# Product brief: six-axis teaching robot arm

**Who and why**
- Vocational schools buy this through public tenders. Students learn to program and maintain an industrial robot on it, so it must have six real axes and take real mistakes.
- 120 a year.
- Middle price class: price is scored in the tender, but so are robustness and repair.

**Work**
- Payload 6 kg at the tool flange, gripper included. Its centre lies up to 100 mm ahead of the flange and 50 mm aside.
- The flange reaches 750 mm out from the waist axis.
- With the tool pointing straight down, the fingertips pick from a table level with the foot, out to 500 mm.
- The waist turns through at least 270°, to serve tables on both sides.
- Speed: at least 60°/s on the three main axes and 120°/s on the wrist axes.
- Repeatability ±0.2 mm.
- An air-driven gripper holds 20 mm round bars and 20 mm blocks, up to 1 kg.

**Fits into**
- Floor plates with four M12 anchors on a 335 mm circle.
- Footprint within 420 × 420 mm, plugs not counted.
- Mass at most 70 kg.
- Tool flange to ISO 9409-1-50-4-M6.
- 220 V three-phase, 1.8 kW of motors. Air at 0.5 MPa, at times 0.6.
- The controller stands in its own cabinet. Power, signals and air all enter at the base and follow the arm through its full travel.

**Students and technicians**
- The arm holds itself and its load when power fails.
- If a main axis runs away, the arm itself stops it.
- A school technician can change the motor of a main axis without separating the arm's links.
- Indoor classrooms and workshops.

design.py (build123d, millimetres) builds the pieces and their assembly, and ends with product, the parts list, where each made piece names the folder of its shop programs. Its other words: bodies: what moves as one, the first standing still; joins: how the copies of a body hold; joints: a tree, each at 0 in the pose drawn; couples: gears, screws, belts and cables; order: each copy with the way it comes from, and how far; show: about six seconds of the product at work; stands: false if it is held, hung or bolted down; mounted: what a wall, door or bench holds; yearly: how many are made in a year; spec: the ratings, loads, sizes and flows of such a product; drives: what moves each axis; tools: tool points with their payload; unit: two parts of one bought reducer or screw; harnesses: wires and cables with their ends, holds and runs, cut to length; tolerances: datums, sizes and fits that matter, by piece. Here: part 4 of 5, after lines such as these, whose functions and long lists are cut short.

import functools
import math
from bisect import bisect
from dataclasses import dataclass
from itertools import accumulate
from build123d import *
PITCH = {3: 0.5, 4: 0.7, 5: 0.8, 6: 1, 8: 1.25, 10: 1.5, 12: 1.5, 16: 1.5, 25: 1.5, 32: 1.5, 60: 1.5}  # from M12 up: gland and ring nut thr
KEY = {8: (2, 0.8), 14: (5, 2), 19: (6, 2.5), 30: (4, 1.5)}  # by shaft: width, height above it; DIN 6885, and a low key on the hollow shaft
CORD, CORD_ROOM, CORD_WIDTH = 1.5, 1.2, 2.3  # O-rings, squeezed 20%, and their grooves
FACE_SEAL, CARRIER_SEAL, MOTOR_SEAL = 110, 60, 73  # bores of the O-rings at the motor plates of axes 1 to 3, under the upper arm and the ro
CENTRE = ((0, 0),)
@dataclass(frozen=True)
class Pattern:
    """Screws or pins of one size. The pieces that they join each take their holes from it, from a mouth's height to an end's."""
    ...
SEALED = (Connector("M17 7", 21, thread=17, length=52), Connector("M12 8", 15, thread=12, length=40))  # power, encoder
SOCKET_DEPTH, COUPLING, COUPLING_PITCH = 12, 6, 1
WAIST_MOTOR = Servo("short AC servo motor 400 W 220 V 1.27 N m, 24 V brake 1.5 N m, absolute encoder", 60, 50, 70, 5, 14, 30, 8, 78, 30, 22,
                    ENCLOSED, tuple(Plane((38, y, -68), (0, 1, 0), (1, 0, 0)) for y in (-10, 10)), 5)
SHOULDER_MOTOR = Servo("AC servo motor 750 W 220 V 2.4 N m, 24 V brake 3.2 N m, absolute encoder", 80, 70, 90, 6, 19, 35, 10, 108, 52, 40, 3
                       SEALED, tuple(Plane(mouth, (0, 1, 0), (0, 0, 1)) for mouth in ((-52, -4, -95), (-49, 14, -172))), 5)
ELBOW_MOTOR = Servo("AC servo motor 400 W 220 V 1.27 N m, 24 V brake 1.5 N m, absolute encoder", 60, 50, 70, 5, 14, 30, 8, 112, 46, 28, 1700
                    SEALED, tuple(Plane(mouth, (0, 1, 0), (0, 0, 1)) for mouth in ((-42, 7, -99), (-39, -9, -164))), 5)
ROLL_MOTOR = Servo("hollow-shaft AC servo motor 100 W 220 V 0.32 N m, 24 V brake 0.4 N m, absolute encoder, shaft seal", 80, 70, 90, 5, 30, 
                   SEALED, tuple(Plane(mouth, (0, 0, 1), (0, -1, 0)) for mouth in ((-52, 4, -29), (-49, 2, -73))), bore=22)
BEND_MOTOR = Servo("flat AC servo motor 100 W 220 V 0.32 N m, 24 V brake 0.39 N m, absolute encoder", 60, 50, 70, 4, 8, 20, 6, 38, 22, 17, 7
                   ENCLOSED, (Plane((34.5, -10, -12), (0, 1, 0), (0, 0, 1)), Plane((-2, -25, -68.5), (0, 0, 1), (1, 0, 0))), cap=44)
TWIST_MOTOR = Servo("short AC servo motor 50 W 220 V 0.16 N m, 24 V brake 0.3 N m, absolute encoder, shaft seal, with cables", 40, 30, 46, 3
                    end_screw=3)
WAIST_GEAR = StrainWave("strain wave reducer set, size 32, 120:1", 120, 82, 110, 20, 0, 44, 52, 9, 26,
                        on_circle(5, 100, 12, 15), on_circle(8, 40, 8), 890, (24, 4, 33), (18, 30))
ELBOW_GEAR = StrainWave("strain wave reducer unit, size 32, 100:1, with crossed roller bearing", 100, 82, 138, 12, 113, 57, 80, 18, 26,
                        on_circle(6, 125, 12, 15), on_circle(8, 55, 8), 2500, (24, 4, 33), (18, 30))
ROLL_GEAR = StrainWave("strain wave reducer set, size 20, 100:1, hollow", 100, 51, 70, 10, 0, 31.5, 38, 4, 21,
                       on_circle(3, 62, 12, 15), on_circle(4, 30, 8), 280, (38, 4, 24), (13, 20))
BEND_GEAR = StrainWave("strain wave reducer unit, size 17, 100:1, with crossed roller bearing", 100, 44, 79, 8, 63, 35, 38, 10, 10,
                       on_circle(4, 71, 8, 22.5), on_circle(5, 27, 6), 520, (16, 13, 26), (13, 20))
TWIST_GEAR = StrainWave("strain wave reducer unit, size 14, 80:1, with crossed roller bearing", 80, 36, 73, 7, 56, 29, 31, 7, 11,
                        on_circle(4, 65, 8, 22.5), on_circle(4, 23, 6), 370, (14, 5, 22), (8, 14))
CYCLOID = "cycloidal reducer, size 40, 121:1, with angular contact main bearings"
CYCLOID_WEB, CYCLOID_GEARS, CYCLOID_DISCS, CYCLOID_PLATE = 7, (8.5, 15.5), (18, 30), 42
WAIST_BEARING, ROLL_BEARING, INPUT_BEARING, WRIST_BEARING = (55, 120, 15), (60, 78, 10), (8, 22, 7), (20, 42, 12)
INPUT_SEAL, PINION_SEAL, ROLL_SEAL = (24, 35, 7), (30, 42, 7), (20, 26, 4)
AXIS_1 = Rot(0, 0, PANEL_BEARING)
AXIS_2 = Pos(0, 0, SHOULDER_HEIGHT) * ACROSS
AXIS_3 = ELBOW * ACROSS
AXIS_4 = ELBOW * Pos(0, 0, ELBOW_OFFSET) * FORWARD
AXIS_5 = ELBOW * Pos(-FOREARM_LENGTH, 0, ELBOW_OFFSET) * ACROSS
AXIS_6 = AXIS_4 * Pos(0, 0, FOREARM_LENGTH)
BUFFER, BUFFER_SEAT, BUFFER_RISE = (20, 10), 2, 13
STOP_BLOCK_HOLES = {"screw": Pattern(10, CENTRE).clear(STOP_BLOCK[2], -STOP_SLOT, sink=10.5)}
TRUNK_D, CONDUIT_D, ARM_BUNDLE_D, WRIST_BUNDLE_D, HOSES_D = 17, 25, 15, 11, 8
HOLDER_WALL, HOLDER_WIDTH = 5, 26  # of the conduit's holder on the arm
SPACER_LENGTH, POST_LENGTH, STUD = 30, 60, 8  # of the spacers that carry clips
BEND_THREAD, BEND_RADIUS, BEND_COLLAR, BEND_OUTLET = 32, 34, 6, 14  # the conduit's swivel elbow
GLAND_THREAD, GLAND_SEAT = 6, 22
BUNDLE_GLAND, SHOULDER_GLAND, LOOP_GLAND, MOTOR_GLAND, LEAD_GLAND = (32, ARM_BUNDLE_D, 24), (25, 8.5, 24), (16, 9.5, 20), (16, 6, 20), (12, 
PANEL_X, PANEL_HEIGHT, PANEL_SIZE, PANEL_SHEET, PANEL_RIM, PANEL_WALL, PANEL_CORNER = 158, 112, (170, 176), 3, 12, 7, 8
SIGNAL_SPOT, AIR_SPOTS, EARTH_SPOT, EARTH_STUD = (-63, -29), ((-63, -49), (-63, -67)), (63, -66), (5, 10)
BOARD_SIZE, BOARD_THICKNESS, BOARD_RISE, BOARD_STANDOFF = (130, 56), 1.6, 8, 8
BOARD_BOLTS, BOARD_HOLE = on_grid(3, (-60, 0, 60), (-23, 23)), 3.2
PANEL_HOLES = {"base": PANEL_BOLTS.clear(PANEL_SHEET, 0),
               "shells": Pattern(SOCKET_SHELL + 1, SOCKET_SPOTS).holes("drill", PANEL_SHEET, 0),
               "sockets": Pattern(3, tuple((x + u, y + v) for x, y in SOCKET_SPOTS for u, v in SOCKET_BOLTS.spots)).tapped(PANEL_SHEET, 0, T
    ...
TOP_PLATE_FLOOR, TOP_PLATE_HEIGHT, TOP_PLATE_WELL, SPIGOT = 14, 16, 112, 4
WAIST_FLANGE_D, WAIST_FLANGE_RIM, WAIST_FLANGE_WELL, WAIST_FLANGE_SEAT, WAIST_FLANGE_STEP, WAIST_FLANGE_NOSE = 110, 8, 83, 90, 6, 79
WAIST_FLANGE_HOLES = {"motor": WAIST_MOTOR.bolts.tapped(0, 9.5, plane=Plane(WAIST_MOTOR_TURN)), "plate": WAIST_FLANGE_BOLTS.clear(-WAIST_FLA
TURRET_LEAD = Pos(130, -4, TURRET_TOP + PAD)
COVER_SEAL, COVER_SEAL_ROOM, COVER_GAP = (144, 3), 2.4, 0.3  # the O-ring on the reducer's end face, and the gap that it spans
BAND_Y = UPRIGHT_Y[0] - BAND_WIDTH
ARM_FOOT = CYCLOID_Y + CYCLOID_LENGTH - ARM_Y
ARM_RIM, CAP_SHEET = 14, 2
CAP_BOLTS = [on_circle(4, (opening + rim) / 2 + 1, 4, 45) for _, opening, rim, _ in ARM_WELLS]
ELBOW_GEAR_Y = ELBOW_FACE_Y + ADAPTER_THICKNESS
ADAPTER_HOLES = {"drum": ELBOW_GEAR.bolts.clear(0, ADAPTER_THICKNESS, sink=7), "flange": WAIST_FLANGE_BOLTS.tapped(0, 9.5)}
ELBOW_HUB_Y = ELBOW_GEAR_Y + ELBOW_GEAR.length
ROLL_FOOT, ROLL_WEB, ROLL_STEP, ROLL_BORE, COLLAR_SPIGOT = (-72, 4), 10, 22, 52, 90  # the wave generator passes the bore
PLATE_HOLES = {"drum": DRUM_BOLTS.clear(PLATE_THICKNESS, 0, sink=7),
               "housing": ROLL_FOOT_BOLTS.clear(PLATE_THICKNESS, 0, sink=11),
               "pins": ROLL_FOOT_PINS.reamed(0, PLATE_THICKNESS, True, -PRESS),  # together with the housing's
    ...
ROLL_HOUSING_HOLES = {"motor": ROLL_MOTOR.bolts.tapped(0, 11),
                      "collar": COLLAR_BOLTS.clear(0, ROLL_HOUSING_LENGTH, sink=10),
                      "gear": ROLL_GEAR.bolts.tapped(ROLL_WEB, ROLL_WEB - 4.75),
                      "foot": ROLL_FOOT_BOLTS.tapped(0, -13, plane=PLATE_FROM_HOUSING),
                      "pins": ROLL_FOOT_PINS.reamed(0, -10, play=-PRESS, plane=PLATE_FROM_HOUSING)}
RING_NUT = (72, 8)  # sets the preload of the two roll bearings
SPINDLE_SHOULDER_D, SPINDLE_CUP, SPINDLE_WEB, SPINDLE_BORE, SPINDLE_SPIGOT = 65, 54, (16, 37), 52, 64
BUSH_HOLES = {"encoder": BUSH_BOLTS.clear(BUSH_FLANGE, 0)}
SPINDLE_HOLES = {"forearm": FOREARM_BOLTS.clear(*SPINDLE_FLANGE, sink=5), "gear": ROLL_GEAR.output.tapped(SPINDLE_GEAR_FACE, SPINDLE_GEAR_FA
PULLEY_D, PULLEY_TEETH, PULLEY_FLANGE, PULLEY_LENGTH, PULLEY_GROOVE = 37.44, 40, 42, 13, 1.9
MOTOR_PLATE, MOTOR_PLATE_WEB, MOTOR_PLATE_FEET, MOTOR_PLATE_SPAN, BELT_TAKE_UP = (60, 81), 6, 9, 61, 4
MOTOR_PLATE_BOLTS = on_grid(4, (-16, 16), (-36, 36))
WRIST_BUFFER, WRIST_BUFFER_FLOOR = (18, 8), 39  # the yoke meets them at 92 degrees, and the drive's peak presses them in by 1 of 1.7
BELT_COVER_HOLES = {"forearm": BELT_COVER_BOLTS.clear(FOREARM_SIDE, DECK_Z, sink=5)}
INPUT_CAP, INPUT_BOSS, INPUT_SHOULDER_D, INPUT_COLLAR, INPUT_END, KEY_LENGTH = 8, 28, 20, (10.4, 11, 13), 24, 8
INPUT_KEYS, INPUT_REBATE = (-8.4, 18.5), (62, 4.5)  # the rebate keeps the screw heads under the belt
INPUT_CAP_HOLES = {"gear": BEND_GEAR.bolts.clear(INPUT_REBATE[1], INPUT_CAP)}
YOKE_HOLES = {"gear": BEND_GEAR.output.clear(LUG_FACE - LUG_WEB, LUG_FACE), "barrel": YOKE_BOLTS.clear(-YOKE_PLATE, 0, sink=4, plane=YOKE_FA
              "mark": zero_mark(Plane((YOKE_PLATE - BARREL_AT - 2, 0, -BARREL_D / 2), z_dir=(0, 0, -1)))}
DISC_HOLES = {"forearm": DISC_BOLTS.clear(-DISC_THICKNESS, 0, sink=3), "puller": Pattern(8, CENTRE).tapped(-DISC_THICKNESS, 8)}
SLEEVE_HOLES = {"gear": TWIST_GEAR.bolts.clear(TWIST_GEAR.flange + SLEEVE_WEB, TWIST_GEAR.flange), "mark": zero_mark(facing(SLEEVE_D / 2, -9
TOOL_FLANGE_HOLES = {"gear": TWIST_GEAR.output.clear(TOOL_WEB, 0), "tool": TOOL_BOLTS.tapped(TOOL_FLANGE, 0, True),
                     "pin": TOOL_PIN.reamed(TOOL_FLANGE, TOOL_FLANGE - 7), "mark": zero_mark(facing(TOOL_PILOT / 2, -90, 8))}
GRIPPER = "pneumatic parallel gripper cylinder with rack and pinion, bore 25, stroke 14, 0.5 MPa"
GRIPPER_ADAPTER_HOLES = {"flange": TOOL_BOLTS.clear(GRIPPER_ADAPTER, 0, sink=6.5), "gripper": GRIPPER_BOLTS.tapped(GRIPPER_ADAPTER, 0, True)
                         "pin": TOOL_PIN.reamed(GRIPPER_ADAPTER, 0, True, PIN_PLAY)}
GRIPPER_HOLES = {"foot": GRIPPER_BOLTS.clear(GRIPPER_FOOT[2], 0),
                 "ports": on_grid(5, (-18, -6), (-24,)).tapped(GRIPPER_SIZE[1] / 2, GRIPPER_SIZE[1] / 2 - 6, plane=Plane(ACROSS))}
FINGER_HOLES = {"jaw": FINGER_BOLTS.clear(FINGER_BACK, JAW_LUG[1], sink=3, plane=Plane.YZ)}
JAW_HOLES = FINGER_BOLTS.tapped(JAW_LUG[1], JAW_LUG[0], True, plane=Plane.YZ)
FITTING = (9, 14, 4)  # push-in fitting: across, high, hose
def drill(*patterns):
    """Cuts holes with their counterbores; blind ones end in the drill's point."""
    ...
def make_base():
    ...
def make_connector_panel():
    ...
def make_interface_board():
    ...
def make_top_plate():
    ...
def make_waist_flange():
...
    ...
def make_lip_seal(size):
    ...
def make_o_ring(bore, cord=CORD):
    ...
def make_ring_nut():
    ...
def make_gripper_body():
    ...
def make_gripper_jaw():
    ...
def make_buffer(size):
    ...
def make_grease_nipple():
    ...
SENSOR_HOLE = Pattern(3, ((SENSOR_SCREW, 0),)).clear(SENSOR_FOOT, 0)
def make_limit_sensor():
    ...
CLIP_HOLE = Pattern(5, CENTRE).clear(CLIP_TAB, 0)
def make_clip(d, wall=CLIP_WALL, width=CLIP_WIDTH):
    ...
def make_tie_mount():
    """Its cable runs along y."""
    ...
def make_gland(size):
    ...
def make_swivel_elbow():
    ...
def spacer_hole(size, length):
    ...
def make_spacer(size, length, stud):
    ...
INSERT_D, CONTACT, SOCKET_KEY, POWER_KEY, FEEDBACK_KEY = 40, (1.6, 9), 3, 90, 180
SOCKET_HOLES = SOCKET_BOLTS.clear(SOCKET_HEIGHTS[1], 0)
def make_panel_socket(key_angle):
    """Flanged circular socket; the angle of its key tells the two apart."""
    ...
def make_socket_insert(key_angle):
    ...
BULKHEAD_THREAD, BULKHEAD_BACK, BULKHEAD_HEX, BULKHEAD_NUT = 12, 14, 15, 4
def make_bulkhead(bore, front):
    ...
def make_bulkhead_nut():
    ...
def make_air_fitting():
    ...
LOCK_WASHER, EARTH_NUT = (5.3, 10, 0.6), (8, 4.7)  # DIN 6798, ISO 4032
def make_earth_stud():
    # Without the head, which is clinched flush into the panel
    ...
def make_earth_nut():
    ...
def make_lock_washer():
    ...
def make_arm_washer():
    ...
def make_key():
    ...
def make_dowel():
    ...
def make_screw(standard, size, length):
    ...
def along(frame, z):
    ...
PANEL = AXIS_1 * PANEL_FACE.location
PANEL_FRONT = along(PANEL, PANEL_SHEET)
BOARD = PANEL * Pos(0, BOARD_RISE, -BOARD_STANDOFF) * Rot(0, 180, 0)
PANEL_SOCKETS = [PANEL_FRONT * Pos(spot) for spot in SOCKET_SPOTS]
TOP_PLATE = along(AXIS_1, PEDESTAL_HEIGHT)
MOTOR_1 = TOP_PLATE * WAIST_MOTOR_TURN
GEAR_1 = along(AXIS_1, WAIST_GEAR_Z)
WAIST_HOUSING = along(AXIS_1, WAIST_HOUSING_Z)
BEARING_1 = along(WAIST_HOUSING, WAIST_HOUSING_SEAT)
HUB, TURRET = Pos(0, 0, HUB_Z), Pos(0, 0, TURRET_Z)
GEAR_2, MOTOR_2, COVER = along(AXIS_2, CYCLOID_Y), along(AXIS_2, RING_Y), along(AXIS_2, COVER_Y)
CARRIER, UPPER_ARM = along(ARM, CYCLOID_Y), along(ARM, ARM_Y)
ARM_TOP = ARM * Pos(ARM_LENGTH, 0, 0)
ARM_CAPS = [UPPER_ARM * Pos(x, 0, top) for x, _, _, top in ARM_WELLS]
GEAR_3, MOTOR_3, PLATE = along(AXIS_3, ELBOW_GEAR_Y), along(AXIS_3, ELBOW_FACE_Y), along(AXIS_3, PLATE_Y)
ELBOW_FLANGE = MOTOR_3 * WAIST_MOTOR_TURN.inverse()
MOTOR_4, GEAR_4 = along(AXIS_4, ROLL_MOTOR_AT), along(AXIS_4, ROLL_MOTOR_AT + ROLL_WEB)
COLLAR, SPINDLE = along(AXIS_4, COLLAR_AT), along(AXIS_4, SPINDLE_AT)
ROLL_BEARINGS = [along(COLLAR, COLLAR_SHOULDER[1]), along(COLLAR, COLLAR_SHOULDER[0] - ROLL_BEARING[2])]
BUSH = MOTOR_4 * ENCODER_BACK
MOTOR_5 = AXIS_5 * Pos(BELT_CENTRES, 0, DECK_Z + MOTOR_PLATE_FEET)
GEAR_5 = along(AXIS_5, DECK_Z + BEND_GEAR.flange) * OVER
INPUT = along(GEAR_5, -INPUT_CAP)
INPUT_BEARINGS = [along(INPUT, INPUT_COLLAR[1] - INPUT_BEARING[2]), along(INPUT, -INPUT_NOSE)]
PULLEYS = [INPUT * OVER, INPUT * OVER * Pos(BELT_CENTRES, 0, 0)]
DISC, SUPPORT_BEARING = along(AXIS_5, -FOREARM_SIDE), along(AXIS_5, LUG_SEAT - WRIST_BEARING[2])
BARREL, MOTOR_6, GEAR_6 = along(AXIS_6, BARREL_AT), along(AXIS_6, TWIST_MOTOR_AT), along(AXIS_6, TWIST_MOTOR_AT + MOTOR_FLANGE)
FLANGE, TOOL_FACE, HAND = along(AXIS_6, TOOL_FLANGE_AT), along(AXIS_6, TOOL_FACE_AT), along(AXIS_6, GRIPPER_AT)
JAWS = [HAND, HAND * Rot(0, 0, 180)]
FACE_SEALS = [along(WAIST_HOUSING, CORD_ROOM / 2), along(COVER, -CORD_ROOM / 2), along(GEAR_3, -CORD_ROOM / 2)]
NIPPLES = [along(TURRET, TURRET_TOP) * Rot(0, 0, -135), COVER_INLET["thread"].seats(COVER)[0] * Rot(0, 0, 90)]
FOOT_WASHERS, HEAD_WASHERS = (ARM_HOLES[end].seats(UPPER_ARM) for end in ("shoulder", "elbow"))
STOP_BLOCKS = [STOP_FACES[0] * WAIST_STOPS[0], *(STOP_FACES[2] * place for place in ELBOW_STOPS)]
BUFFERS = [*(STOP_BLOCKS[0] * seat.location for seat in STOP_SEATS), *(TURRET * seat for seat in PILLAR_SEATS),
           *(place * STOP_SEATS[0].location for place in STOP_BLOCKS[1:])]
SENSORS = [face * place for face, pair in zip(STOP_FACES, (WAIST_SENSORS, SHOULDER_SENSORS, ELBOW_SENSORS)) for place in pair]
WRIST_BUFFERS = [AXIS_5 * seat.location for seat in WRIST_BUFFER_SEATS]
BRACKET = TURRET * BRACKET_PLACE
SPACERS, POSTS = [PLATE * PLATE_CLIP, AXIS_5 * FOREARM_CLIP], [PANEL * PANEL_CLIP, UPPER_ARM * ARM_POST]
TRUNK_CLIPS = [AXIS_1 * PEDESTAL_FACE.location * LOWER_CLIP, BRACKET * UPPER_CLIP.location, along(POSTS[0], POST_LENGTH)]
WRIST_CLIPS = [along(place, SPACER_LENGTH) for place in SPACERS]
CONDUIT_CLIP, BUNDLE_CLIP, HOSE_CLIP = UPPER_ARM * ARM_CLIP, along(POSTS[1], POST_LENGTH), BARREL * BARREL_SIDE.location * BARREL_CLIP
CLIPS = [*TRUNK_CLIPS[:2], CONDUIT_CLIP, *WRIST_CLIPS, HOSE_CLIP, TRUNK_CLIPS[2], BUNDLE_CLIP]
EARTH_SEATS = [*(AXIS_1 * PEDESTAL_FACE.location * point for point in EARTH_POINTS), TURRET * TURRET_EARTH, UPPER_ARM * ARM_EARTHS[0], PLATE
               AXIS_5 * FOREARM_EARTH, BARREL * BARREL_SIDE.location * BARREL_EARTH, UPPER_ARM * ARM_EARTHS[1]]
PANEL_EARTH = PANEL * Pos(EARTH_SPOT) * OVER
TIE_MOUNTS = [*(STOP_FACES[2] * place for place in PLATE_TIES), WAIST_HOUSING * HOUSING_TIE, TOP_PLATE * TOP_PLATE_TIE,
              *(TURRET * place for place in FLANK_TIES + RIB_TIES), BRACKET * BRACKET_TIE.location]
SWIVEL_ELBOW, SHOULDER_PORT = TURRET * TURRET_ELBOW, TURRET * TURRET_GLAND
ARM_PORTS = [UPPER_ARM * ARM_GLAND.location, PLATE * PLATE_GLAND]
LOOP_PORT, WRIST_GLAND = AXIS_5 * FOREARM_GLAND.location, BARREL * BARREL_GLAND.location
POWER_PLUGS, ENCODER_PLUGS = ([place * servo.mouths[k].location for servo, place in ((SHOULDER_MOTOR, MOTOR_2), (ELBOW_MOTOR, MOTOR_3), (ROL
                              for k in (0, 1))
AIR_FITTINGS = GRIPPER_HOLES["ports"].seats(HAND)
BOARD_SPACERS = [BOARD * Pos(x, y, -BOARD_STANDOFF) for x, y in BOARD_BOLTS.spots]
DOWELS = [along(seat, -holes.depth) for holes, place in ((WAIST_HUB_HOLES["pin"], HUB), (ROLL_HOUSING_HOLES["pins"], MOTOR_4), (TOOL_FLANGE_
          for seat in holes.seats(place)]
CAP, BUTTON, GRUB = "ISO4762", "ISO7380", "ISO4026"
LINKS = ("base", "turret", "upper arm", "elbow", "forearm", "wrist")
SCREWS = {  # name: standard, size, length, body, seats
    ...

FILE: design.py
    "Arm cap screw": (BUTTON, 4, 8, "upper arm", [seat for bolts, cap in zip(CAP_BOLTS, ARM_CAPS) for seat in bolts.clear(CAP_SHEET, 0).seats(cap)]),
    "Drum screw": (CAP, 6, 30, "elbow", PLATE_HOLES["drum"].seats(PLATE)),
    "Elbow adapter screw": (CAP, 6, 30, "elbow", ADAPTER_HOLES["drum"].seats(MOTOR_3)),
    "Elbow cam screw": (CAP, 5, 12, "elbow rotor", [along(MOTOR_3, ELBOW_GEAR.hub[2])]),
    "Elbow motor screw": (CAP, 5, 16, "elbow", ELBOW_MOTOR.holes.seats(MOTOR_3)),
    "Elbow flange screw": (CAP, 4, 16, "elbow", WAIST_FLANGE_HOLES["plate"].seats(ELBOW_FLANGE)),
    "Roll foot screw": (CAP, 8, 25, "elbow", PLATE_HOLES["housing"].seats(PLATE)),
    "Roll spline screw": (CAP, 3, 14, "elbow", flange_holes(ROLL_GEAR).seats(GEAR_4)),
    "Collar screw": (CAP, 5, 30, "elbow", ROLL_HOUSING_HOLES["collar"].seats(MOTOR_4)),
    "Roll cam screw": (GRUB, 3, 4, "roll rotor", ROLL_SET_SCREW.seats(MOTOR_4)),
    "Roll motor screw": (CAP, 5, 16, "elbow", ROLL_MOTOR.holes.seats(MOTOR_4)),
    "Bush screw": (BUTTON, 3, 8, "elbow", BUSH_HOLES["encoder"].seats(BUSH)),
    "Spindle screw": (CAP, 5, 12, "forearm", SPINDLE_HOLES["forearm"].seats(SPINDLE)),
    "Roll cup screw": (CAP, 4, 12, "forearm", output_holes(ROLL_GEAR).seats(GEAR_4)),
    "Input cap screw": (CAP, 4, 20, "forearm", INPUT_CAP_HOLES["gear"].seats(INPUT)),
    "Bend cam screw": (CAP, 3, 8, "bend input", [along(INPUT, BEND_GEAR.hub[2])]),
    "Input pulley screw": (GRUB, 3, 4, "bend input", [along(PULLEY_SET_SCREW.seats(PULLEYS[0])[0], (BEND_MOTOR.shaft - PULLEY_D) / 2 + 4)]),
    "Motor pulley screw": (GRUB, 3, 4, "bend rotor", [along(PULLEY_SET_SCREW.seats(PULLEYS[1])[0], (BEND_MOTOR.shaft - PULLEY_D) / 2 + 4)]),
    "Bend motor screw": (CAP, 4, 12, "forearm", BEND_MOTOR.holes.seats(MOTOR_5)),
    "Motor plate screw": (CAP, 4, 25, "forearm", MOTOR_PLATE_BOLTS.clear(MOTOR_PLATE_WEB, 0).seats(MOTOR_5)),
    "Belt cover screw": (CAP, 4, 35, "forearm", BELT_COVER_HOLES["forearm"].seats(AXIS_5)),
    "Wrist disc screw": (CAP, 3, 8, "forearm", DISC_HOLES["forearm"].seats(DISC)),
    "Yoke screw": (CAP, 5, 16, "wrist", YOKE_HOLES["gear"].seats(AXIS_5)),
    "Barrel screw": (CAP, 4, 12, "wrist", YOKE_HOLES["barrel"].seats(AXIS_5)),
    "Twist motor screw": (CAP, 3, 10, "wrist", TWIST_MOTOR.holes.seats(MOTOR_6)),
    "Twist cam screw": (BUTTON, 3, 6, "twist rotor", [along(MOTOR_6, TWIST_GEAR.hub[2])]),
    "Twist spline screw": (CAP, 4, 25, "wrist", SLEEVE_HOLES["gear"].seats(GEAR_6)),
    "Tool flange screw": (CAP, 4, 12, "tool", TOOL_FLANGE_HOLES["gear"].seats(FLANGE)),
    "Gripper adapter screw": (CAP, 6, 12, "tool", GRIPPER_ADAPTER_HOLES["flange"].seats(TOOL_FACE)),
    "Gripper screw": (CAP, 5, 12, "tool", GRIPPER_HOLES["foot"].seats(HAND)),
    "Upper finger screw": (CAP, 3, 10, "upper jaw", FINGER_HOLES["jaw"].seats(JAWS[0])),
    "Lower finger screw": (CAP, 3, 10, "lower jaw", FINGER_HOLES["jaw"].seats(JAWS[1])),
    "Stop screw": (CAP, 10, 35, ("base", "elbow", "elbow"), [STOP_BLOCK_HOLES["screw"].seats(place)[0] for place in STOP_BLOCKS]),
    "Sensor screw": (BUTTON, 3, 8, ("base", "base", "turret", "turret", "elbow", "elbow"), [SENSOR_HOLE.seats(sensor)[0] for sensor in SENSORS]),
    "Tie mount screw": (BUTTON, 3, 8, 3 * ("elbow",) + 2 * ("base",) + 7 * ("turret",), [SENSOR_HOLE.seats(mount)[0] for mount in TIE_MOUNTS]),
    "Clip screw": (CAP, 5, 10, (*LINKS, "base", "upper arm"), [CLIP_HOLE.seats(clip)[0] for clip in CLIPS]),
    "Earth screw": (CAP, 5, 10, ("base", "base", *LINKS, "upper arm"), [along(seat, LOCK_WASHER[2]) for seat in EARTH_SEATS]),
    "Socket screw": (BUTTON, 3, 6, "base", [seat for socket in PANEL_SOCKETS for seat in SOCKET_HOLES.seats(socket)]),
    "Board screw": (BUTTON, 3, 6, "base", BOARD_BOLTS.clear(BOARD_THICKNESS, 0).seats(BOARD)),
    "Panel screw": (BUTTON, 4, 10, "base", PANEL_HOLES["base"].seats(PANEL)),
}


def screws(name):
    standard, size, length, _, seats = SCREWS[name]
    return [seat * make_screw(standard, size, length) for seat in seats]


def make_roll_wave_generator():
    with BuildPart() as cam:
        add(cam_for(ROLL_GEAR, ROLL_MOTOR))
        drill(ROLL_SET_SCREW)
    return cam.part


def cam_for(gear, motor):
    return make_wave_generator(gear, motor.shaft, motor.shaft_length, motor.end_screw)


if __name__ == "__main__":
    stop, disc, crank, pulley, jaw, finger = make_stop_block(), make_cycloid_disc(), make_cycloid_crank(), make_pulley(), make_gripper_jaw(), make_finger()
    flange = make_waist_flange()
    assembly = Compound(children=[
        AXIS_1 * make_base(),  # Base-1
        *[seat * make_lock_washer() for seat in (*EARTH_SEATS, PANEL_EARTH)],  # Earth lock washer
        PANEL * make_connector_panel(),  # Connector panel-1
        along(PANEL_EARTH, -PANEL_SHEET) * make_earth_stud(),  # Earth stud-1
        along(PANEL_EARTH, LOCK_WASHER[2]) * make_earth_nut(),  # Earth nut-1
        BOARD * make_interface_board(),  # Interface board-1
        *[place * make_spacer(3, BOARD_STANDOFF, PANEL_SHEET) for place in BOARD_SPACERS],  # Board spacer
        PANEL_SOCKETS[0] * make_panel_socket(POWER_KEY),  # Power socket-1
        PANEL_SOCKETS[1] * make_panel_socket(FEEDBACK_KEY),  # Feedback socket-1
        PANEL_SOCKETS[0] * make_socket_insert(POWER_KEY),  # Power insert-1
        PANEL_SOCKETS[1] * make_socket_insert(FEEDBACK_KEY),  # Feedback insert-1
        PANEL_FRONT * Pos(SIGNAL_SPOT) * make_bulkhead(9, 14),  # Signal socket-1
        *[PANEL_FRONT * Pos(spot) * make_bulkhead(FITTING[2], 10) for spot in AIR_SPOTS],  # Air port
        *[PANEL * Pos(spot) * make_bulkhead_nut() for spot in (SIGNAL_SPOT, *AIR_SPOTS)],  # Bulkhead nut
        TOP_PLATE * make_top_plate(),  # Top plate-1
        TOP_PLATE * flange,  # Waist flange-1
        along(TOP_PLATE, CORD_ROOM / 2) * make_o_ring(WAIST_FLANGE_SEAT),  # Flange O-ring-1
        MOTOR_1 * make_motor_stator(WAIST_MOTOR),  # Waist motor stator-1
        MOTOR_1 * make_motor_brake(WAIST_MOTOR),  # Waist brake-1
        MOTOR_1 * make_motor_encoder(WAIST_MOTOR),  # Waist encoder-1
        MOTOR_1 * make_motor_rotor(WAIST_MOTOR),  # Waist motor rotor-1
        MOTOR_1 * cam_for(WAIST_GEAR, WAIST_MOTOR),  # Waist wave generator-1
        GEAR_1 * make_circular_spline(WAIST_GEAR),  # Waist circular spline-1
        GEAR_1 * make_flexspline(WAIST_GEAR),  # Waist flexspline-1
        GEAR_1 * make_lip_seal(INPUT_SEAL),  # Input seal-1
        *[place * make_o_ring(FACE_SEAL) for place in FACE_SEALS],  # Face O-ring
        WAIST_HOUSING * make_waist_housing(),  # Waist housing-1
        BEARING_1 * make_waist_bearing_outer(),  # Waist bearing outer ring-1
        BEARING_1 * make_waist_bearing_inner(),  # Waist bearing inner ring-1
        HUB * make_waist_hub(),  # Waist hub-1
        TURRET * make_turret(),  # Turret-1
        *[place * make_grease_nipple() for place in NIPPLES],  # Grease nipple
        BRACKET * make_trunk_bracket(),  # Trunk bracket-1
        along(AXIS_2, BAND_Y) * make_shoulder_band(),  # Shoulder band-1
        GEAR_2 * make_cycloid_case(),  # Cycloid case-1
        CARRIER * make_cycloid_carrier(),  # Cycloid carrier-1
        *[along(CARRIER, z) * disc for z in CYCLOID_DISCS],  # Cycloid disc
        *[CARRIER * Pos(spot) * crank for spot in CRANK_SPOTS],  # Cycloid crankshaft
        MOTOR_2 * make_cycloid_pinion(),  # Cycloid pinion-1
        COVER * make_shoulder_cover(),  # Shoulder cover-1
        along(GEAR_2, -COVER_SEAL_ROOM / 2) * make_o_ring(*COVER_SEAL),  # Cover O-ring-1
        MOTOR_2 * make_motor_ring(),  # Motor ring-1
        along(COVER, SPIGOT) * make_lip_seal(PINION_SEAL),  # Pinion seal-1
        MOTOR_2 * make_motor_stator(SHOULDER_MOTOR),  # Shoulder motor stator-1
        MOTOR_2 * make_motor_brake(SHOULDER_MOTOR),  # Shoulder brake-1
        MOTOR_2 * make_motor_encoder(SHOULDER_MOTOR),  # Shoulder encoder-1
        MOTOR_2 * make_motor_rotor(SHOULDER_MOTOR),  # Shoulder motor rotor-1
        UPPER_ARM * make_upper_arm(),  # Upper arm-1
        along(UPPER_ARM, ARM_FOOT + CORD_ROOM / 2) * make_o_ring(CARRIER_SEAL),  # Carrier O-ring-1
        *[seat * make_arm_washer() for seat in FOOT_WASHERS + HEAD_WASHERS],  # Arm washer
        ARM_CAPS[0] * make_shoulder_cap(),  # Shoulder cap-1
        ARM_CAPS[1] * make_elbow_cap(),  # Elbow cap-1
        along(ARM_TOP, ELBOW_HUB_Y) * make_elbow_hub(),  # Elbow hub-1
        along(ARM_TOP, ELBOW_GEAR_Y) * make_flexspline(ELBOW_GEAR),  # Elbow flexspline-1
        GEAR_3 * make_circular_spline(ELBOW_GEAR),  # Elbow circular spline-1
        MOTOR_3 * cam_for(ELBOW_GEAR, ELBOW_MOTOR),  # Elbow wave generator-1
        GEAR_3 * make_elbow_drum(),  # Elbow drum-1
        MOTOR_3 * make_elbow_adapter(),  # Elbow adapter-1
        ELBOW_FLANGE * flange,  # Waist flange-2
        along(MOTOR_3, CORD_ROOM / 2) * make_o_ring(WAIST_FLANGE_SEAT),  # Flange O-ring-2
        along(MOTOR_3, TOP_PLATE_FLOOR) * make_lip_seal(INPUT_SEAL),  # Input seal-2
        MOTOR_3 * make_motor_stator(ELBOW_MOTOR),  # Elbow motor stator-1
        MOTOR_3 * make_motor_brake(ELBOW_MOTOR),  # Elbow brake-1
        MOTOR_3 * make_motor_encoder(ELBOW_MOTOR),  # Elbow encoder-1
        MOTOR_3 * make_motor_rotor(ELBOW_MOTOR),  # Elbow motor rotor-1
        PLATE * make_elbow_plate(),  # Elbow plate-1
        MOTOR_4 * make_roll_housing(),  # Roll housing-1
        MOTOR_4 * make_motor_stator(ROLL_MOTOR),  # Roll motor stator-1
        MOTOR_4 * make_motor_brake(ROLL_MOTOR),  # Roll brake-1
        MOTOR_4 * make_motor_encoder(ROLL_MOTOR),  # Roll encoder-1
        MOTOR_4 * make_motor_rotor(ROLL_MOTOR),  # Roll motor rotor-1
        MOTOR_4 * make_roll_wave_generator(),  # Roll wave generator-1
        along(MOTOR_4, ROLL_MOTOR.shaft_length) * make_lip_seal(ROLL_SEAL),  # Roll seal-1
        along(MOTOR_4, CORD_ROOM / 2) * make_o_ring(MOTOR_SEAL),  # Motor O-ring-1
        GEAR_4 * make_circular_spline(ROLL_GEAR),  # Roll circular spline-1
        GEAR_4 * make_flexspline(ROLL_GEAR),  # Roll flexspline-1
        COLLAR * make_collar(),  # Collar-1
        along(COLLAR, -CORD_ROOM / 2) * make_o_ring(COLLAR_SPIGOT),  # Collar O-ring-1
        *[place * make_bearing_ring(ROLL_BEARING, True) for place in ROLL_BEARINGS],  # Roll bearing outer ring
        *[place * make_bearing_ring(ROLL_BEARING, False) for place in ROLL_BEARINGS],  # Roll bearing inner ring
        ROLL_BEARINGS[1] * make_ring_nut(),  # Ring nut-1
        SPINDLE * make_spindle(),  # Spindle-1
        along(SPINDLE, SPINDLE_WEB[1]) * make_cable_tube(),  # Cable tube-1
        BUSH * make_tube_bush(),  # Tube bush-1
        AXIS_5 * make_forearm(),  # Forearm-1
        AXIS_5 * make_belt_cover(),  # Belt cover-1
        MOTOR_5 * make_motor_plate(),  # Motor plate-1
        MOTOR_5 * make_motor_stator(BEND_MOTOR),  # Bend motor stator-1
        MOTOR_5 * make_motor_brake(BEND_MOTOR),  # Bend brake-1
        MOTOR_5 * make_motor_encoder(BEND_MOTOR),  # Bend encoder-1
        MOTOR_5 * make_motor_rotor(BEND_MOTOR),  # Bend motor rotor-1
        *[place * pulley for place in PULLEYS],  # Pulley
        PULLEYS[0] * make_belt(),  # Belt-1
        INPUT * make_input_cap(),  # Input cap-1
        INPUT * make_input_shaft(),  # Input shaft-1
        *[INPUT * Pos(INPUT_BEARING[0] / 2 + KEY[INPUT_BEARING[0]][1], 0, z) * make_key() for z in INPUT_KEYS],  # Key
        *[place * make_bearing_ring(INPUT_BEARING, True) for place in INPUT_BEARINGS],  # Input bearing outer ring
        *[place * make_bearing_ring(INPUT_BEARING, False) for place in INPUT_BEARINGS],  # Input bearing inner ring
        INPUT * make_wave_generator(BEND_GEAR, INPUT_BEARING[0], INPUT_END, 3),  # Bend wave generator-1
        GEAR_5 * make_circular_spline(BEND_GEAR),  # Bend circular spline-1
        GEAR_5 * make_flexspline(BEND_GEAR),  # Bend flexspline-1
        DISC * make_wrist_disc(),  # Wrist disc-1
        SUPPORT_BEARING * make_bearing_ring(WRIST_BEARING, True),  # Wrist bearing outer ring-1
        SUPPORT_BEARING * make_bearing_ring(WRIST_BEARING, False),  # Wrist bearing inner ring-1
        AXIS_5 * make_wrist_yoke(),  # Wrist yoke-1

        BARREL * make_wrist_barrel(),  # Wrist barrel-1
        MOTOR_6 * make_motor_flange(),  # Motor flange-1
        MOTOR_6 * make_motor_stator(TWIST_MOTOR),  # Twist motor stator-1
        MOTOR_6 * make_motor_brake(TWIST_MOTOR),  # Twist brake-1
        MOTOR_6 * make_motor_encoder(TWIST_MOTOR),  # Twist encoder-1
        MOTOR_6 * make_motor_rotor(TWIST_MOTOR),  # Twist motor rotor-1
        MOTOR_6 * cam_for(TWIST_GEAR, TWIST_MOTOR),  # Twist wave generator-1
        GEAR_6 * make_circular_spline(TWIST_GEAR),  # Twist circular spline-1
        GEAR_6 * make_flexspline(TWIST_GEAR),  # Twist flexspline-1
        GEAR_6 * make_wrist_sleeve(),  # Wrist sleeve-1
        FLANGE * make_tool_flange(),  # Tool flange-1
        TOOL_FACE * make_gripper_adapter(),  # Gripper adapter-1
        HAND * make_gripper_body(),  # Gripper body-1
        *[place * jaw for place in JAWS],  # Gripper jaw
        *[place * finger for place in JAWS],  # Finger
        *[place * make_air_fitting() for place in AIR_FITTINGS],  # Air fitting
        *[place * stop for place in STOP_BLOCKS],  # Stop block
        *[place * make_buffer(BUFFER) for place in BUFFERS],  # Buffer
        *[place * make_buffer(WRIST_BUFFER) for place in WRIST_BUFFERS],  # Wrist buffer
        *[place * make_limit_sensor() for place in SENSORS],  # Limit sensor
        *[place * make_spacer(5, SPACER_LENGTH, STUD) for place in SPACERS],  # Clip spacer
        *[place * make_spacer(5, POST_LENGTH, STUD) for place in POSTS],  # Clip post
        BUNDLE_CLIP * make_clip(ARM_BUNDLE_D),  # Bundle clip-1
        *[place * make_clip(TRUNK_D) for place in TRUNK_CLIPS],  # Trunk clip
        *[place * make_clip(WRIST_BUNDLE_D) for place in WRIST_CLIPS],  # Cable clip
        CONDUIT_CLIP * make_clip(CONDUIT_D, HOLDER_WALL, HOLDER_WIDTH),  # Conduit clip-1
        HOSE_CLIP * make_clip(HOSES_D),  # Hose clip-1
        *[place * make_tie_mount() for place in TIE_MOUNTS],  # Tie mount
        SWIVEL_ELBOW * make_swivel_elbow(),  # Conduit elbow-1
        *[place * make_gland(BUNDLE_GLAND) for place in ARM_PORTS],  # Arm gland
        SHOULDER_PORT * make_gland(SHOULDER_GLAND),  # Shoulder gland-1
        LOOP_PORT * make_gland(LOOP_GLAND),  # Loop gland-1
        WRIST_GLAND * make_gland(MOTOR_GLAND),  # Wrist gland-1
        TURRET * TURRET_LEAD * make_gland(LEAD_GLAND),  # Lead gland-1
        *[place * make_plug(SEALED[0]) for place in POWER_PLUGS],  # Power plug
        *[place * make_plug(SEALED[1]) for place in ENCODER_PLUGS],  # Encoder plug
        *[place * make_dowel() for place in DOWELS],  # Dowel
        *screws("Waist motor screw"),  # Waist motor screw
        *screws("Waist flange screw"),  # Waist flange screw
        *screws("Waist cam screw"),  # Waist cam screw
        *screws("Waist spline screw"),  # Waist spline screw
        *screws("Pedestal screw"),  # Pedestal screw
        *screws("Outer ring screw"),  # Outer ring screw
        *screws("Inner ring screw"),  # Inner ring screw
        *screws("Waist cup screw"),  # Waist cup screw
        *screws("Turret screw"),  # Turret screw
        *screws("Cycloid case screw"),  # Cycloid case screw
        *screws("Motor ring screw"),  # Motor ring screw
        *screws("Shoulder cover screw"),  # Shoulder cover screw
        *screws("Grease plug"),  # Grease plug
        *screws("Pinion screw"),  # Pinion screw
        *screws("Shoulder motor screw"),  # Shoulder motor screw
        *screws("Arm foot screw"),  # Arm foot screw
        *screws("Arm head screw"),  # Arm head screw
        *screws("Arm cap screw"),  # Arm cap screw
        *screws("Drum screw"),  # Drum screw
        *screws("Elbow adapter screw"),  # Elbow adapter screw
        *screws("Elbow cam screw"),  # Elbow cam screw
        *screws("Elbow motor screw"),  # Elbow motor screw
        *screws("Elbow flange screw"),  # Elbow flange screw
        *screws("Roll foot screw"),  # Roll foot screw
        *screws("Roll spline screw"),  # Roll spline screw
        *screws("Collar screw"),  # Collar screw
        *screws("Roll cam screw"),  # Roll cam screw
        *screws("Roll motor screw"),  # Roll motor screw
        *screws("Spindle screw"),  # Spindle screw
        *screws("Roll cup screw"),  # Roll cup screw
        *screws("Input cap screw"),  # Input cap screw
        *screws("Bend cam screw"),  # Bend cam screw
        *screws("Input pulley screw"),  # Input pulley screw
        *screws("Motor pulley screw"),  # Motor pulley screw
        *screws("Bend motor screw"),  # Bend motor screw
        *screws("Motor plate screw"),  # Motor plate screw
        *screws("Belt cover screw"),  # Belt cover screw
        *screws("Wrist disc screw"),  # Wrist disc screw
        *screws("Yoke screw"),  # Yoke screw
        *screws("Barrel screw"),  # Barrel screw
        *screws("Twist motor screw"),  # Twist motor screw
        *screws("Twist cam screw"),  # Twist cam screw
        *screws("Twist spline screw"),  # Twist spline screw
        *screws("Tool flange screw"),  # Tool flange screw
        *screws("Gripper adapter screw"),  # Gripper adapter screw
        *screws("Gripper screw"),  # Gripper screw
        *screws("Upper finger screw"),  # Upper finger screw
        *screws("Lower finger screw"),  # Lower finger screw
        *screws("Stop screw"),  # Stop screw
        *screws("Bracket screw"),  # Bracket screw
        *screws("Bush screw"),  # Bush screw
        *screws("Tie mount screw"),  # Tie mount screw
        *screws("Sensor screw"),  # Sensor screw
        *screws("Clip screw"),  # Clip screw
        *screws("Earth screw"),  # Earth screw
        *screws("Socket screw"),  # Socket screw
        *screws("Board screw"),  # Board screw
        *screws("Panel screw"),  # Panel screw
    ])


# ---------------------------------------------------------------- Pieces


def at(place, x=0, y=0, z=0):
    return [round(v, 3) for v in (place * Pos(x, y, z)).position]


def way(place, x=0, y=0, z=0):
    """A direction in a place's frame; its z if none is given."""
    return [round(v, 6) for v in ((place * Pos(x, y, z if x or y or z else 1)).position - place.position).normalized()]


def copies(name, count, first=1):
    return [f"{name}-{k}" for k in range(first, first + count)]


def female(*patterns):
    return [{"male": False, "d": holes.size, "pitch": PITCH[holes.size], "from": mouth, "to": tuple(Vector(mouth) - Vector(holes.out) * holes.depth)}
            for holes in patterns for mouth in holes.mouths]


def male(size, length):
    return [{"male": True, "d": size, "pitch": PITCH[size], "from": [0, 0, 0], "to": [0, 0, -length]}]


def nut_thread(size, length):
    return female(Pattern(size, CENTRE).tapped(0, -length))


def bought(name, finish, material, grams, threads=()):
    return {"bought": name, "finish": finish, "material": material, "grams": round(grams, 1), **({"threads": threads} if threads else {})}


def coupling(connector, mouth, is_male):
    return {"male": is_male, "d": connector.thread, "pitch": COUPLING_PITCH, "from": at(mouth.location), "to": at(mouth.location, z=COUPLING)}


def motor_pieces(axis, motor, finish):
    def couplings(part):
        return [coupling(connector, mouth, True) for connector, mouth, carrier in motor.sockets if connector.thread and carrier == part]

    return {f"{axis} motor stator": bought(motor.name, finish, "steel", 0.55 * motor.grams, couplings("motor stator")),
            f"{axis} motor rotor": bought(motor.name, "steel", "steel", 0.2 * motor.grams, female(shaft_end(motor)) if motor.end_screw else ()),
            f"{axis} encoder": bought(motor.name, "#141416 plastic", "PBT-GF30", 0.05 * motor.grams, couplings("encoder") + (female(ENCODER_HOLES) if motor.bore else [])),
            f"{axis} brake": bought(motor.name, "#17171b paint", "steel", 0.2 * motor.grams)}


def gear_pieces(axis, gear):
    hollow = gear is ROLL_GEAR
    spline, cup, cam = (share * gear.grams for share in ((0.7, 0.17, 0.13) if gear.body_d else (0.55, 0.22, 0.23)))
    return {f"{axis} circular spline": bought(gear.name, "blackened steel", "steel", spline),
            f"{axis} flexspline": bought(gear.name, "steel", "steel", cup, () if hollow else female(output_holes(gear))),
            f"{axis} wave generator": bought(gear.name, "steel", "steel", cam, female(ROLL_SET_SCREW) if hollow else ())}


RED, BLACK, ORANGE = "#94141a paint", "#141418 paint", "#b85c14 paint"
DARK, SLATE, GREY, BRIGHT = "#20222a paint", "#4a4c52 paint", "#787a86 paint", "aluminium"
CAST, WROUGHT, STRONG = "aluminium A356", "aluminium 6061-T6", "aluminium 7075-T6"  # the castings are A356-T6, which yields at 165 MPa
MADE = {  # name: material, finish
    "Base": (CAST, BLACK), "Connector panel": ("steel DC01", BLACK), "Interface board": ("FR4", "green plastic"), "Top plate": (WROUGHT, BRIGHT),
    "Waist housing": (WROUGHT, BRIGHT), "Waist hub": (STRONG, BRIGHT), "Stop block": ("steel C45", "blackened steel"), "Turret": (CAST, RED),
    "Shoulder band": (WROUGHT, ORANGE), "Shoulder cover": (WROUGHT, RED), "Motor ring": (WROUGHT, SLATE), "Upper arm": (CAST, RED),
    "Shoulder cap": ("aluminium 5052-H32", RED), "Elbow cap": ("aluminium 5052-H32", RED), "Elbow hub": (STRONG, BRIGHT), "Elbow drum": (WROUGHT, SLATE),
    "Elbow adapter": (WROUGHT, DARK), "Elbow plate": (WROUGHT, DARK), "Roll housing": (WROUGHT, DARK), "Collar": (WROUGHT, BRIGHT),
    "Spindle": ("steel C45", "blackened steel"), "Cable tube": ("stainless steel 420", "stainless steel"), "Forearm": (CAST, RED), "Belt cover": ("PA12", RED),
    "Motor plate": (WROUGHT, BRIGHT), "Input cap": (WROUGHT, BRIGHT), "Input shaft": ("steel C45", "blackened steel"),
    "Wrist disc": (STRONG, GREY), "Wrist yoke": (WROUGHT, RED), "Wrist barrel": (WROUGHT, RED), "Motor flange": (WROUGHT, RED),
    "Tool flange": ("steel C45", "blackened steel"), "Gripper adapter": (WROUGHT, GREY), "Finger": (WROUGHT, BRIGHT),
    "Trunk bracket": ("mild steel S235", "zinc steel"), "Tube bush": ("acetal (POM)", "black plastic"), "Wrist sleeve": (WROUGHT, RED),
    "Waist flange": (WROUGHT, BRIGHT),
}
POWER_SOCKET, FEEDBACK_SOCKET = (f"circular panel socket, shell 28, 37 pins, 500 V 13 A, key {key}" for key in "NW")
NYLON = ("black plastic", "PA6")
PIECES = {
    **{name: {"folder": name.lower().replace(" ", "_"), "material": material, "finish": finish} for name, (material, finish) in MADE.items()},
    **motor_pieces("Waist", WAIST_MOTOR, BLACK), **motor_pieces("Shoulder", SHOULDER_MOTOR, "#232b3c paint"), **motor_pieces("Elbow", ELBOW_MOTOR, BLACK),
    **motor_pieces("Roll", ROLL_MOTOR, BLACK), **motor_pieces("Bend", BEND_MOTOR, BLACK), **motor_pieces("Twist", TWIST_MOTOR, BLACK),
    **gear_pieces("Waist", WAIST_GEAR), **gear_pieces("Elbow", ELBOW_GEAR), **gear_pieces("Roll", ROLL_GEAR),
    **gear_pieces("Bend", BEND_GEAR), **gear_pieces("Twist", TWIST_GEAR),
    "Cycloid case": bought(CYCLOID, "blackened steel", "steel", 3700),
    "Cycloid carrier": bought(CYCLOID, "steel", "steel", 3000, female(CYCLOID_CARRIER_HOLES)),
    "Cycloid disc": bought(CYCLOID, "steel", "steel", 700),
    "Cycloid crankshaft": bought(CYCLOID, "steel", "steel", 220),
    "Cycloid pinion": bought(CYCLOID, "steel", "steel", 140),
    "Waist bearing outer ring": bought("crossed roller bearing RU85, 55 x 120 x 15, sealed", "steel", "steel", 580),
    "Waist bearing inner ring": bought("crossed roller bearing RU85, 55 x 120 x 15, sealed", "steel", "steel", 420, female(WAIST_INNER_HOLES)),
    "Roll bearing outer ring": bought("ball bearing 6812-2RS, 60 x 78 x 10", "steel", "steel", 65),
    "Roll bearing inner ring": bought("ball bearing 6812-2RS, 60 x 78 x 10", "steel", "steel", 40),
    "Input bearing outer ring": {"bought": "BEARING 608"}, "Input bearing inner ring": {"bought": "BEARING 608"},  # 2RS, like the next
    "Wrist bearing outer ring": {"bought": "BEARING 6004"}, "Wrist bearing inner ring": {"bought": "BEARING 6004"},
    "Ring nut": bought("slotted ring nut M60x1.5, thread lock", "blackened steel", "steel", 65, nut_thread(ROLL_BEARING[0], RING_NUT[1])),
    "Input seal": bought("lip seal 24 x 35 x 7", "black rubber", "rubber NBR", 6),
    "Pinion seal": bought("lip seal 30 x 42 x 7", "black rubber", "rubber NBR", 8),
    "Roll seal": bought("lip seal 20 x 26 x 4", "black rubber", "rubber NBR", 2), "Motor O-ring": {"bought": f"ORING {MOTOR_SEAL}x{CORD}"},
    "Face O-ring": {"bought": f"ORING {FACE_SEAL}x{CORD}"}, "Collar O-ring": {"bought": f"ORING {COLLAR_SPIGOT}x{CORD}"},
    "Flange O-ring": {"bought": f"ORING {WAIST_FLANGE_SEAT}x{CORD}"}, "Arm washer": {"bought": "ISO7089 M8"},
    "Cover O-ring": {"bought": f"ORING {COVER_SEAL[0]}x{COVER_SEAL[1]}"}, "Carrier O-ring": {"bought": f"ORING {CARRIER_SEAL}x{CORD}"},
    "Pulley": bought(f"toothed pulley HTD 3M, {PULLEY_TEETH} teeth, recessed, keyed bore 8", "aluminium", "aluminium", 25, female(PULLEY_SET_SCREW)),
    "Belt": bought("toothed belt HTD 330-3M-9, 3 mm pitch", "black rubber", "rubber CR", 7.8),
    "Key": bought("parallel key DIN 6885 A 2 x 2 x 8", "steel", "steel", 0.2),
    "Dowel": {"bought": "ISO2338 6x16"},
    "Gripper body": bought(GRIPPER, GREY, "aluminium", 330, female(GRIPPER_HOLES["ports"])),
    "Gripper jaw": bought(GRIPPER, "steel", "steel", 45, female(JAW_HOLES)),
    "Air fitting": bought("push-in fitting M5 for hose 4", "nickel", "brass", 4, male(5, SPIGOT)),
    "Air port": bought("push-in bulkhead union M12 for hose 4", "nickel", "brass", 18, male(BULKHEAD_THREAD, BULKHEAD_BACK)),
    "Signal socket": bought("M12 panel socket, 8 pins, 30 V 2 A", "nickel", "brass", 18, male(BULKHEAD_THREAD, BULKHEAD_BACK)),
    "Earth lock washer": bought("toothed lock washer DIN 6798 A 5.3 for the earth lug", "zinc steel", "steel", 0.2),
    "Earth stud": {"bought": f"STUD M{EARTH_STUD[0]}x{EARTH_STUD[1]}"}, "Earth nut": {"bought": f"ISO4032 M{EARTH_STUD[0]}"},
    "Bulkhead nut": bought("lock nut M12x1.5", "nickel", "brass", 3, nut_thread(BULKHEAD_THREAD, BULKHEAD_NUT)),
    "Power socket": bought(POWER_SOCKET, "nickel", "aluminium", 25), "Power insert": bought(POWER_SOCKET, "black plastic", "PBT-GF30", 30),
    "Feedback socket": bought(FEEDBACK_SOCKET, "nickel", "aluminium", 25), "Feedback insert": bought(FEEDBACK_SOCKET, "black plastic", "PBT-GF30", 30),
    **{name: bought(f"polyurethane buffer pad {d} x {height}, 95 Shore A", "black rubber", "TPU", grams)
       for name, (d, height), grams in (("Buffer", BUFFER, 3.7), ("Wrist buffer", WRIST_BUFFER, 2.4))},
    "Grease nipple": bought("grease nipple DIN 71412 C M6", "zinc steel", "steel", 9, male(6, 5)),
    "Power plug": bought("M17 cable plug, 7 pins, 630 V 14 A, screened, IP67", BLACK, "zinc", 45, [coupling(SEALED[0], Plane.XY, False)]),
    "Encoder plug": bought("M12 cable plug, 8 pins, 30 V 2 A, screened, IP67", BLACK, "zinc", 20, [coupling(SEALED[1], Plane.XY, False)]),
    "Limit sensor": bought("reflective optical limit sensor 24 V 15 mA, NPN, IP67, with potted lead", "black plastic", "PBT-GF30", 3),
    "Board spacer": bought("hexagon spacer M3 x 8, male-female", "brass", "brass", 2, male(3, PANEL_SHEET) + female(spacer_hole(3, BOARD_STANDOFF))),
    **{name: bought(f"hexagon spacer M5 x {length}, male-female", "blackened steel", "steel", grams, male(5, STUD) + female(spacer_hole(5, length)))
       for name, length, grams in (("Clip spacer", SPACER_LENGTH, 20), ("Clip post", POST_LENGTH, 40))},
    "Trunk clip": bought(f"P-clip {TRUNK_D}", *NYLON, 3), "Bundle clip": bought(f"P-clip {ARM_BUNDLE_D}", *NYLON, 2),
    "Cable clip": bought(f"P-clip {WRIST_BUNDLE_D}", *NYLON, 2),
    "Conduit clip": bought(f"conduit holder {CONDUIT_D}", *NYLON, 14), "Hose clip": bought(f"P-clip {HOSES_D}", *NYLON, 1),
    "Tie mount": bought("cable tie mount for an M3 screw", *NYLON, 0.3),
    "Conduit elbow": bought("split swivel conduit elbow M32x1.5", *NYLON, 30, male(BEND_THREAD, GLAND_THREAD)),
    **{name: bought(f"{kind} gland M{thread}x1.5, insert for {bore}", *stuff, grams, male(thread, GLAND_THREAD)) for name, kind, (thread, bore, _), stuff, grams in (
        ("Arm gland", "split cable", BUNDLE_GLAND, NYLON, 20), ("Shoulder gland", "split cable", SHOULDER_GLAND, NYLON, 16),
        ("Lead gland", "split cable", LEAD_GLAND, NYLON, 3), ("Loop gland", "cable", LOOP_GLAND, ("nickel", "brass"), 20), ("Wrist gland", "cable", MOTOR_GLAND, NYLON, 6))},
    **{name: {"bought": f"{standard} M{size}x{length}" + ("" if name == "Earth screw" else " with thread lock")}
       for name, (standard, size, length, _, _) in SCREWS.items()},
}


def fixed(axis):
    """The parts of a motor that stand still."""
    return [f"{axis} {part}-1" for part in ("motor stator", "brake", "encoder")]


def screws_on(body_name):
    return [f"{name}-{k + 1}" for name, (*_, owner, seats) in SCREWS.items() for k in range(len(seats)) if body_name == (owner if isinstance(owner, str) else owner[k])]


# The cycloid's discs and crankshafts turn within their carrier, and the belt runs; each stands on the body that carries it
BODIES = {
    "base": ["Base-1"],
    "turret": ["Turret-1", "Waist hub-1", "Waist flexspline-1", "Waist bearing inner ring-1", "Dowel-1", "Shoulder band-1", "Face O-ring-2", "Cycloid case-1",
               "Shoulder cover-1", "Cover O-ring-1", "Motor ring-1", "Pinion seal-1", *fixed("Shoulder"), *copies("Grease nipple", 2), *copies("Buffer", 2, 3),
               *copies("Limit sensor", 2, 3), "Trunk bracket-1", "Trunk clip-2", "Conduit elbow-1", "Shoulder gland-1", "Lead gland-1", "Earth lock washer-4",
               "Power plug-1", "Encoder plug-1", *copies("Tie mount", 7, 6)],
    "upper arm": ["Upper arm-1", "Cycloid carrier-1", *copies("Cycloid disc", 2), *copies("Cycloid crankshaft", 2), "Shoulder cap-1", "Elbow cap-1",
                  "Elbow hub-1", "Elbow flexspline-1", "Conduit clip-1", "Arm gland-1", "Earth lock washer-5", "Earth lock washer-9", "Carrier O-ring-1",
                  "Clip post-2", "Bundle clip-1", *copies("Arm washer", len(FOOT_WASHERS + HEAD_WASHERS))],
    "elbow": ["Elbow plate-1", "Elbow drum-1", "Face O-ring-3", "Elbow circular spline-1", "Elbow adapter-1", "Waist flange-2", "Flange O-ring-2", "Input seal-2", *fixed("Elbow"), "Roll housing-1",
              *copies("Dowel", 2, 2), *fixed("Roll"), "Motor O-ring-1", "Roll circular spline-1", "Collar-1", "Collar O-ring-1", *copies("Roll bearing outer ring", 2),
              *copies("Buffer", 2, 5), *copies("Limit sensor", 2, 5), "Clip spacer-1", "Cable clip-1", "Arm gland-2", *copies("Tie mount", 3),
              *copies("Stop block", 2, 2), "Tube bush-1", "Earth lock washer-6", *copies("Power plug", 2, 2), *copies("Encoder plug", 2, 2)],
    "forearm": ["Forearm-1", "Spindle-1", "Cable tube-1", "Ring nut-1", *copies("Roll bearing inner ring", 2), "Roll flexspline-1", "Belt cover-1", "Motor plate-1",
                *fixed("Bend"), "Belt-1", "Input cap-1", *copies("Input bearing outer ring", 2), "Bend circular spline-1", "Wrist disc-1",
                "Wrist bearing inner ring-1", *copies("Wrist buffer", 2), "Clip spacer-2", "Cable clip-2", "Loop gland-1", "Earth lock washer-7"],
    "wrist": ["Wrist yoke-1", "Bend flexspline-1", "Wrist bearing outer ring-1", "Wrist barrel-1", "Motor flange-1", *fixed("Twist"), "Twist circular spline-1",
              "Wrist sleeve-1", "Wrist gland-1", "Hose clip-1", "Earth lock washer-8"],
    "tool": ["Tool flange-1", "Twist flexspline-1", "Dowel-4", "Gripper adapter-1", "Gripper body-1", *copies("Air fitting", 2)],
    "upper jaw": ["Gripper jaw-1", "Finger-1"],
    "lower jaw": ["Gripper jaw-2", "Finger-2"],
    "waist rotor": ["Waist motor rotor-1", "Waist wave generator-1"],
    "shoulder rotor": ["Shoulder motor rotor-1", "Cycloid pinion-1"],
    "elbow rotor": ["Elbow motor rotor-1", "Elbow wave generator-1"],
    "roll rotor": ["Roll motor rotor-1", "Roll wave generator-1", "Roll seal-1"],
    "bend input": ["Input shaft-1", "Bend wave generator-1", "Pulley-1", *copies("Key", 2), *copies("Input bearing inner ring", 2)],
    "bend rotor": ["Bend motor rotor-1", "Pulley-2"],
    "twist rotor": ["Twist motor rotor-1", "Twist wave generator-1"],
}


def hinge(name, on, moves, place, travel=None, middle=0):
    return {"name": name, "type": "hinge", "on": on, "moves": moves, "at": at(place), "axis": way(place),
            **({"range": [middle - travel, middle + travel]} if travel else {})}


def reduction(rotor, joint, axis, gear, sense=-1):
    return {"follows": rotor, "drive": joint, "ratio": sense * gear.ratio, "between": [f"{axis} wave generator-1", f"{axis} flexspline-1"], "unit": True}


def drive(joint, axis, rated, peak, speed):
    return {"joint": joint, "by": [f"{axis} motor stator-1", f"{axis} motor rotor-1"], "rated": rated, "peak": peak, "speed": speed, "brake": True}


# ---------------------------------------------------------------- Order of assembly


def put(names, place=None, travel=0):
    """A step: the copies come from the +z side of a place, or from its -z side if travel is negative."""
    step = {"put": [names] if isinstance(names, str) else list(names)}
    return step if place is None else {**step, "from": way(place, z=travel), "travel": abs(travel)}


def steered(name, place, *moves):
    """A step of several moves in a place's frame, told from the seat outward."""
    return {"put": [name], "path": [at(Rot(*place.orientation), *move) for move in moves]}


def each(name, places, travel, numbers):
    return [put(f"{name}-{k}", places[k - 1], travel) for k in numbers]


def fasten(name, *numbers):
    _, size, length, _, seats = SCREWS[name]
    numbers = numbers or range(1, len(seats) + 1)
    return put([f"{name}-{k}" for k in numbers], seats[numbers[0] - 1], length + SCREW_TRAVEL.get(name, 3 * size))


def group(name, *steps):
    return {"group": name, "steps": list(steps)}


def motor(axis):
    return [*fixed(axis), f"{axis} motor rotor-1"]


def bearing(name, number=1):
    return [f"{name} bearing outer ring-{number}", f"{name} bearing inner ring-{number}"]


def splines(axis):
    return [f"{axis} circular spline-1", f"{axis} flexspline-1"]


def stop_block(k, *buffers):
    return [group(f"stop {k}", put(f"Stop block-{k}"), *each("Buffer", BUFFERS, 10, buffers)), put(f"@stop {k}", STOP_BLOCKS[k - 1], 30), fasten("Stop screw", k)]


def sensors(first):
    return [put(copies("Limit sensor", 2, first), SENSORS[first], 30), fasten("Sensor screw", first, first + 1)]


def tie_mounts(*numbers):
    return [put([f"Tie mount-{k}" for k in numbers], TIE_MOUNTS[numbers[0] - 1], 20), fasten("Tie mount screw", *numbers)]


def clipped(name, k, travel, *moves):
    return [steered(name, CLIPS[k - 1], (0, 0, travel), *moves), fasten("Clip screw", k)]


def earthed(travel, *numbers):
    return [put([f"Earth {part}-{k}" for k in numbers], EARTH_SEATS[numbers[0] - 1], travel) for part in ("lock washer", "screw")]


SCREW_TRAVEL = {"Waist flange screw": 130, "Pedestal screw": 40, "Arm foot screw": 100, "Arm head screw": 70, "Roll cup screw": 40, "Yoke screw": 50,
                "Twist motor screw": 55, "Collar screw": 70}  # those that sit deep
ORDER = [
    put("Base-1"),
    group("waist gear", put("Top plate-1"), put(splines("Waist"), AXIS_1, 40), fasten("Waist spline screw"), put("Face O-ring-1", AXIS_1, 50),
          fasten("Grease plug", 1), *tie_mounts(5)),
    group("waist housing", put("Waist housing-1"), *tie_mounts(4)),
    put("@waist gear", AXIS_1, 100), put("@waist housing", AXIS_1, 80), fasten("Pedestal screw"),
    put(bearing("Waist"), AXIS_1, 30), fasten("Outer ring screw"), *stop_block(1, 1, 2), *sensors(1),
    put("Waist hub-1", AXIS_1, 40), fasten("Inner ring screw"), fasten("Waist cup screw"), put("Dowel-1", AXIS_1, 20),
    # The waist motor goes in from below, as it does when it is changed, and is turned slowly with the brake released.
    group("waist motor", put("Waist flange-1"), put("Input seal-1", AXIS_1, 20), put(motor("Waist"), AXIS_1, -50), fasten("Waist motor screw"),
          put("Waist wave generator-1", AXIS_1, 40), fasten("Waist cam screw"), put("Flange O-ring-1", AXIS_1, 50)),
    put("@waist motor", AXIS_1, -190), fasten("Waist flange screw"),
    group("turret", put("Turret-1"), group("bracket", put("Trunk bracket-1"), *tie_mounts(12)), put("@bracket", BRACKET, 30), fasten("Bracket screw"),
          *tie_mounts(6, 7), *tie_mounts(8, 9), *tie_mounts(10, 11),
          put(["Grease nipple-1", *copies("Buffer", 2, 3)], TURRET, 20), *sensors(3), put("Lead gland-1", TURRET, 20)),
    put("@turret", AXIS_1, 110), fasten("Turret screw"),
    put("Shoulder band-1", AXIS_2, -30),
    put(["Cycloid case-1", "Cycloid carrier-1", *copies("Cycloid disc", 2), *copies("Cycloid crankshaft", 2)], AXIS_2, -80), fasten("Cycloid case screw"),
    group("shoulder cover", put("Motor ring-1"), put("Pinion seal-1", AXIS_2, 20), put("Face O-ring-2", AXIS_2, 20), put("Shoulder cover-1", AXIS_2, 20),
          fasten("Motor ring screw"), put("Cover O-ring-1", AXIS_2, 20), put("Grease nipple-2", NIPPLES[1], 20)),
    put("@shoulder cover", AXIS_2, -25), fasten("Shoulder cover screw"),
    group("shoulder motor", put(motor("Shoulder")), put("Cycloid pinion-1", AXIS_2, 40), fasten("Pinion screw")),
    put("@shoulder motor", AXIS_2, -70), fasten("Shoulder motor screw"), fasten("Grease plug", 2),
    group("upper arm", put("Upper arm-1"), put("Clip post-2", POSTS[1], 80), put("Carrier O-ring-1", AXIS_2, -20)),
    put("@upper arm", AXIS_2, 40), put(copies("Arm washer", len(FOOT_WASHERS)), AXIS_2, 110), fasten("Arm foot screw"),
    group("elbow", put("Elbow drum-1"), put(splines("Elbow"), AXIS_3, -70),
          group("elbow adapter", put("Elbow adapter-1"), put("Face O-ring-3", AXIS_3, 30)),
          put("@elbow adapter", AXIS_3, -30), fasten("Elbow adapter screw"),
          group("elbow drive", put("Waist flange-2"), put("Input seal-2", AXIS_3, 20), put(motor("Elbow"), AXIS_3, -50), fasten("Elbow motor screw"),
                put("Elbow wave generator-1", AXIS_3, 40), fasten("Elbow cam screw"), put("Flange O-ring-2", AXIS_3, 50)),
          put("@elbow drive", AXIS_3, -60), fasten("Elbow flange screw"),
          put("Elbow plate-1", AXIS_3, 20), fasten("Drum screw"), *stop_block(2, 5), *stop_block(3, 6), *sensors(5),
          *tie_mounts(1, 2, 3), put("Elbow hub-1", AXIS_3, 80),
          group("roll housing", put("Roll housing-1"), put(copies("Dowel", 2, 2), AXIS_3, 20),
                put("Roll circular spline-1", AXIS_4, 30), fasten("Roll spline screw"), fasten("Grease plug", 3), fasten("Grease plug", 4)),
          put("@roll housing", AXIS_3, -30), fasten("Roll foot screw")),
    put("@elbow", AXIS_3, -30), put(copies("Arm washer", len(HEAD_WASHERS), len(FOOT_WASHERS) + 1), AXIS_3, 60), fasten("Arm head screw"),
    put(["Shoulder cap-1", "Elbow cap-1"], AXIS_3, 20), fasten("Arm cap screw"),
    group("wrist", put("Motor flange-1"), put(motor("Twist"), AXIS_6, -30), fasten("Twist motor screw"), put("Twist wave generator-1", AXIS_6, 30),
          fasten("Twist cam screw"), put("Wrist barrel-1", AXIS_6, -80), put("Wrist gland-1", WRIST_GLAND, 20), put(splines("Twist"), AXIS_6, 30),
          put("Wrist sleeve-1", AXIS_6, 40), fasten("Twist spline screw"), put("Wrist yoke-1", AXIS_6, -20), fasten("Barrel screw"),
          *clipped("Hose clip-1", 6, 20), *earthed(25, 8)),
    group("bend input", put("Input cap-1"), put(bearing("Input", 1), INPUT, 20), put(bearing("Input", 2), INPUT, -20), put("Input shaft-1", INPUT, 30),
          put(copies("Key", 2), INPUT * Rot(0, 90, 0), 50), put("Bend wave generator-1", INPUT, 20), fasten("Bend cam screw"),
          put("Pulley-1", PULLEYS[0], 20), fasten("Input pulley screw")),
    group("bend motor", put("Motor plate-1"), put(motor("Bend"), AXIS_5, -30), fasten("Bend motor screw"), put("Pulley-2", AXIS_5, 20), fasten("Motor pulley screw")),
    # The bare collar stands on the press, which drives each bearing home by its outer ring. The inner rings then push onto the spindle's h6 seat.
    group("collar", put("Collar-1"), put(bearing("Roll", 1), AXIS_4, 30), put(bearing("Roll", 2), AXIS_4, -30)),
